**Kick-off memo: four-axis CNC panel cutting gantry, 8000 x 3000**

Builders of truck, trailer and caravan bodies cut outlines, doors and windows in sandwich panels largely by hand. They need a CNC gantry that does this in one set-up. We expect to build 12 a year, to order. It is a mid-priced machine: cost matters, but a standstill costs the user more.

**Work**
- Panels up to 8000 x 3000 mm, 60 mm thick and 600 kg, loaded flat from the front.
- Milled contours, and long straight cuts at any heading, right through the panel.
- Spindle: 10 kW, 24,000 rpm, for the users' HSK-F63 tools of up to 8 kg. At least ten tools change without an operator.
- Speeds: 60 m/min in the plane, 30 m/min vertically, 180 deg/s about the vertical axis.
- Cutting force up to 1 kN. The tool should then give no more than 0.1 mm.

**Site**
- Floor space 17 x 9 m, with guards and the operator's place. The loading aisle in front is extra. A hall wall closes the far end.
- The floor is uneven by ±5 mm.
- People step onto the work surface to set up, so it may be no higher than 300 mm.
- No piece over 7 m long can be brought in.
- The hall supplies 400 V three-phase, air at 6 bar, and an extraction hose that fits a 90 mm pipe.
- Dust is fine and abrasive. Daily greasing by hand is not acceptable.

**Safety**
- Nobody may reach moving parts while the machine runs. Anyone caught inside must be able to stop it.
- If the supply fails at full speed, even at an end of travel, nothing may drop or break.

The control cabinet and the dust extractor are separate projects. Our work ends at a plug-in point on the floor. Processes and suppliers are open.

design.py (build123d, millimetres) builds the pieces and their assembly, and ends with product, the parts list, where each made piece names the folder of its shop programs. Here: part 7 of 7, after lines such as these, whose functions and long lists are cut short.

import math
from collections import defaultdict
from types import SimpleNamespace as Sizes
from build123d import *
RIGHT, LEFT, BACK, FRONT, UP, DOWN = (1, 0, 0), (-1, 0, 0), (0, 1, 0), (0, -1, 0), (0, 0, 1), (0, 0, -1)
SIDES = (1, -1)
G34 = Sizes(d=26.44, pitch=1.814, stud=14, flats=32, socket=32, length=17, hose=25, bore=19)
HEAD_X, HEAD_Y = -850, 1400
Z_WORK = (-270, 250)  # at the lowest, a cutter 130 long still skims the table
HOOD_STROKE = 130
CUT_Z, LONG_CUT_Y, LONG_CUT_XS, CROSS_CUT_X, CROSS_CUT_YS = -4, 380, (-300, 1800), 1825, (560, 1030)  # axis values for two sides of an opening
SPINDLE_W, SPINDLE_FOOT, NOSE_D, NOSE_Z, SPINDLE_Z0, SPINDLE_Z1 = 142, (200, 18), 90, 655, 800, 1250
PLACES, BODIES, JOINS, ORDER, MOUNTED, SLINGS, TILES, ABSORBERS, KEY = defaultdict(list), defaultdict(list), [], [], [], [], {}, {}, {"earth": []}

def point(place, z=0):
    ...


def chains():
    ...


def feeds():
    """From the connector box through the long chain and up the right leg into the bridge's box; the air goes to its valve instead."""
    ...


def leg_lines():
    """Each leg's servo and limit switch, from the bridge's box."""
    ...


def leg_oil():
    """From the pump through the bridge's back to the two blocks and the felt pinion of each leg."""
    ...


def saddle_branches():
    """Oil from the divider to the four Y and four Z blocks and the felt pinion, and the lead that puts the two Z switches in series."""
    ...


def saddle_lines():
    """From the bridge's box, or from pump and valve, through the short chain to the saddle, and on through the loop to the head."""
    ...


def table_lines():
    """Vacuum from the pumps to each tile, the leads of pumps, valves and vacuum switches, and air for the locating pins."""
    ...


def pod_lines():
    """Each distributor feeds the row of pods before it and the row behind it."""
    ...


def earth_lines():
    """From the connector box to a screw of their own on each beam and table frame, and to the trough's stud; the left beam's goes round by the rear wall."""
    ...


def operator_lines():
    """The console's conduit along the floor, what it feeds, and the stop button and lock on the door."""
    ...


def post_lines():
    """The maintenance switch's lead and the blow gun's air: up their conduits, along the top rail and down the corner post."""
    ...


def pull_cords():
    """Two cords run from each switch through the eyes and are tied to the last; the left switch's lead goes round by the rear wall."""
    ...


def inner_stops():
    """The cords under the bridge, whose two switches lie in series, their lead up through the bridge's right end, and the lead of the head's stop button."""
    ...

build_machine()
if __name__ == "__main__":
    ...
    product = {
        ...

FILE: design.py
        "tools": [{"on": KEY["spindle"][1], "at": [HEAD_X, HEAD_Y, NOSE_Z], "payload_kg": 8}],
        "slings": SLINGS,
        # Supplies come from the cabinet, which is left out, to the connector box; each feed has its own breaker there:
        #   400 V, 3 x 63 A: a servo driver for each of X right, X left and Y (8 A, 16 A peak), Z (5.5 A, 14 A peak) and C (2.6 A), each through a screened
        #     power cable of 4 x 2.5 + 2 x 1 mm2 (C: 4 x 1), with its encoder on its own cable; the spindle's inverter (22 A, 4 x 6 mm2); two pump contactors (6 A).
        #     Drivers and inverter share a braking resistor.
        #   24 V, 16 A: the four brakes of X, Y and Z (0.8 A each, on the pair in the power cable, from that driver's brake output); the spindle's fan, sensors and
        #     release valve (1.5 A, spindle control cable); eight zone valves (0.33 A, an output each); two vacuum switches; the console (3 A); the IO board (1.2 A, fused at 2 A).
        #   In the bridge's box the six power cables pass the terminal rail (32 cores and 6 screens on 48 ways), and the encoder and spindle control cables the plug bar.
        #   The IO board feeds the limit switches (two for X, one for Y, a pair in series for Z) and hands their signals on;
        #     its two transistors switch the hood's valve and the lubrication pump.
        #   The contacts of the bridge's pull cords pass the board on tracks of their own into the signals cable; those of the head's stop button
        #     have cores of their own in the spindle control cable.
        #   The three stop buttons, the four pull cords and the door's lock lie in the two-channel safety relay's loop. It and the limit switches call a stop of category 1:
        #     the drivers brake at peak torque (X stands within 0.3 s and 155 mm), and after 0.4 s the torque goes off and the spring brakes close.
        #     If the supply fails, the brakes alone stop X within 0.3 m; nearer than that to an end, the two absorbers there take the rest.
        #     So does the absorber at each end of Y, and so do the buffers on the Z nut's block.
        #     The inverter brakes the spindle, and the lock opens only when it reports a standstill.
        #     After the doors have been open, a reset button inside the cell and then one on the console must be pressed before anything starts.
        #   Each vacuum switch has a safety input: without vacuum the spindle can't start, and its loss stops feed and spindle.
        #   The maintenance switch on the right post breaks the coil circuit of the main contactor.
        #   Earth: a core in each power cable, and 16 mm2 to each beam, each table frame, the floor trough and the bridge's box. Guards and console carry 24 V only.
        #   Air at 6 bar: the hood's valve, which lifts the hood when it has no current, and past it the spindle's tool release and purge; the locating pins, from a valve in the cabinet; the coupling on the left post.
        #   Oil: from the pump to the four X blocks, two felt pinions and the saddle's divider, and from there to the Y and Z blocks and the third felt pinion.
        #   Vacuum: pump, non-return valve, manifold with its switch, zone valve, tile port, distributor, pod.
        #   Dust: hood, telescope, hose and pipe, on whose top the hall's extraction hose is pushed.
        "cables": [*chains(), *feeds(), *leg_lines(), *leg_oil(), *saddle_lines(), *saddle_branches(), *table_lines(), *pod_lines(), *earth_lines(),
                   *operator_lines(), *post_lines(), *pull_cords(), *inner_stops()],
        "order": ORDER,
        "stands": False,
        "mounted": MOUNTED,
        "carries": [{"on": list(TILES.values()), "newtons": 6000}],
        "show": [
            {"move": {"Z": Z_WORK[1]}, "seconds": 0.4},
            {"move": {"X": LONG_CUT_XS[0], "Y": LONG_CUT_Y, "spindle": 360}, "seconds": 0.4},
            {"move": {"Z": CUT_Z, "hood": HOOD_STROKE, "spindle": 1080}, "seconds": 0.5},
            {"move": {"X": LONG_CUT_XS[1], "spindle": 3240}, "seconds": 1.4},
            {"move": {"Z": Z_WORK[1], "hood": 0}, "seconds": 0.4},
            {"move": {"C": 90, "X": CROSS_CUT_X, "Y": CROSS_CUT_YS[0]}, "seconds": 0.5},
            {"move": {"Z": CUT_Z, "hood": HOOD_STROKE}, "seconds": 0.4},
            {"move": {"Y": CROSS_CUT_YS[1], "spindle": 5040}, "seconds": 0.9},
            {"move": {"Z": Z_WORK[1], "hood": 0}, "seconds": 0.5},
            {"move": {"X": 0, "Y": 0, "C": 0}, "seconds": 1.2},
            {"move": {"Z": 0}, "seconds": 0.4},
        ],
        "spec": {"grams": 11_500_000, "volts": 400, "loads": [{"on": KEY["spindle"][0], "newtons": 1000, "way": RIGHT, "at": [HEAD_X, HEAD_Y, NOSE_Z + 20]}],
                 # Each manifold, from a zone valve to its pump's hose; the 0.8 bar are below the air's pressure
                 "flows": [{"of": "air", "bar": 0.8, "in": point(valves[0], -G34.length - 2), "out": point(tail, 36), "bore": G34.bore - 1}
                           for tail, valves in (KEY["vacuum", end] for end in SIDES)]},
    }
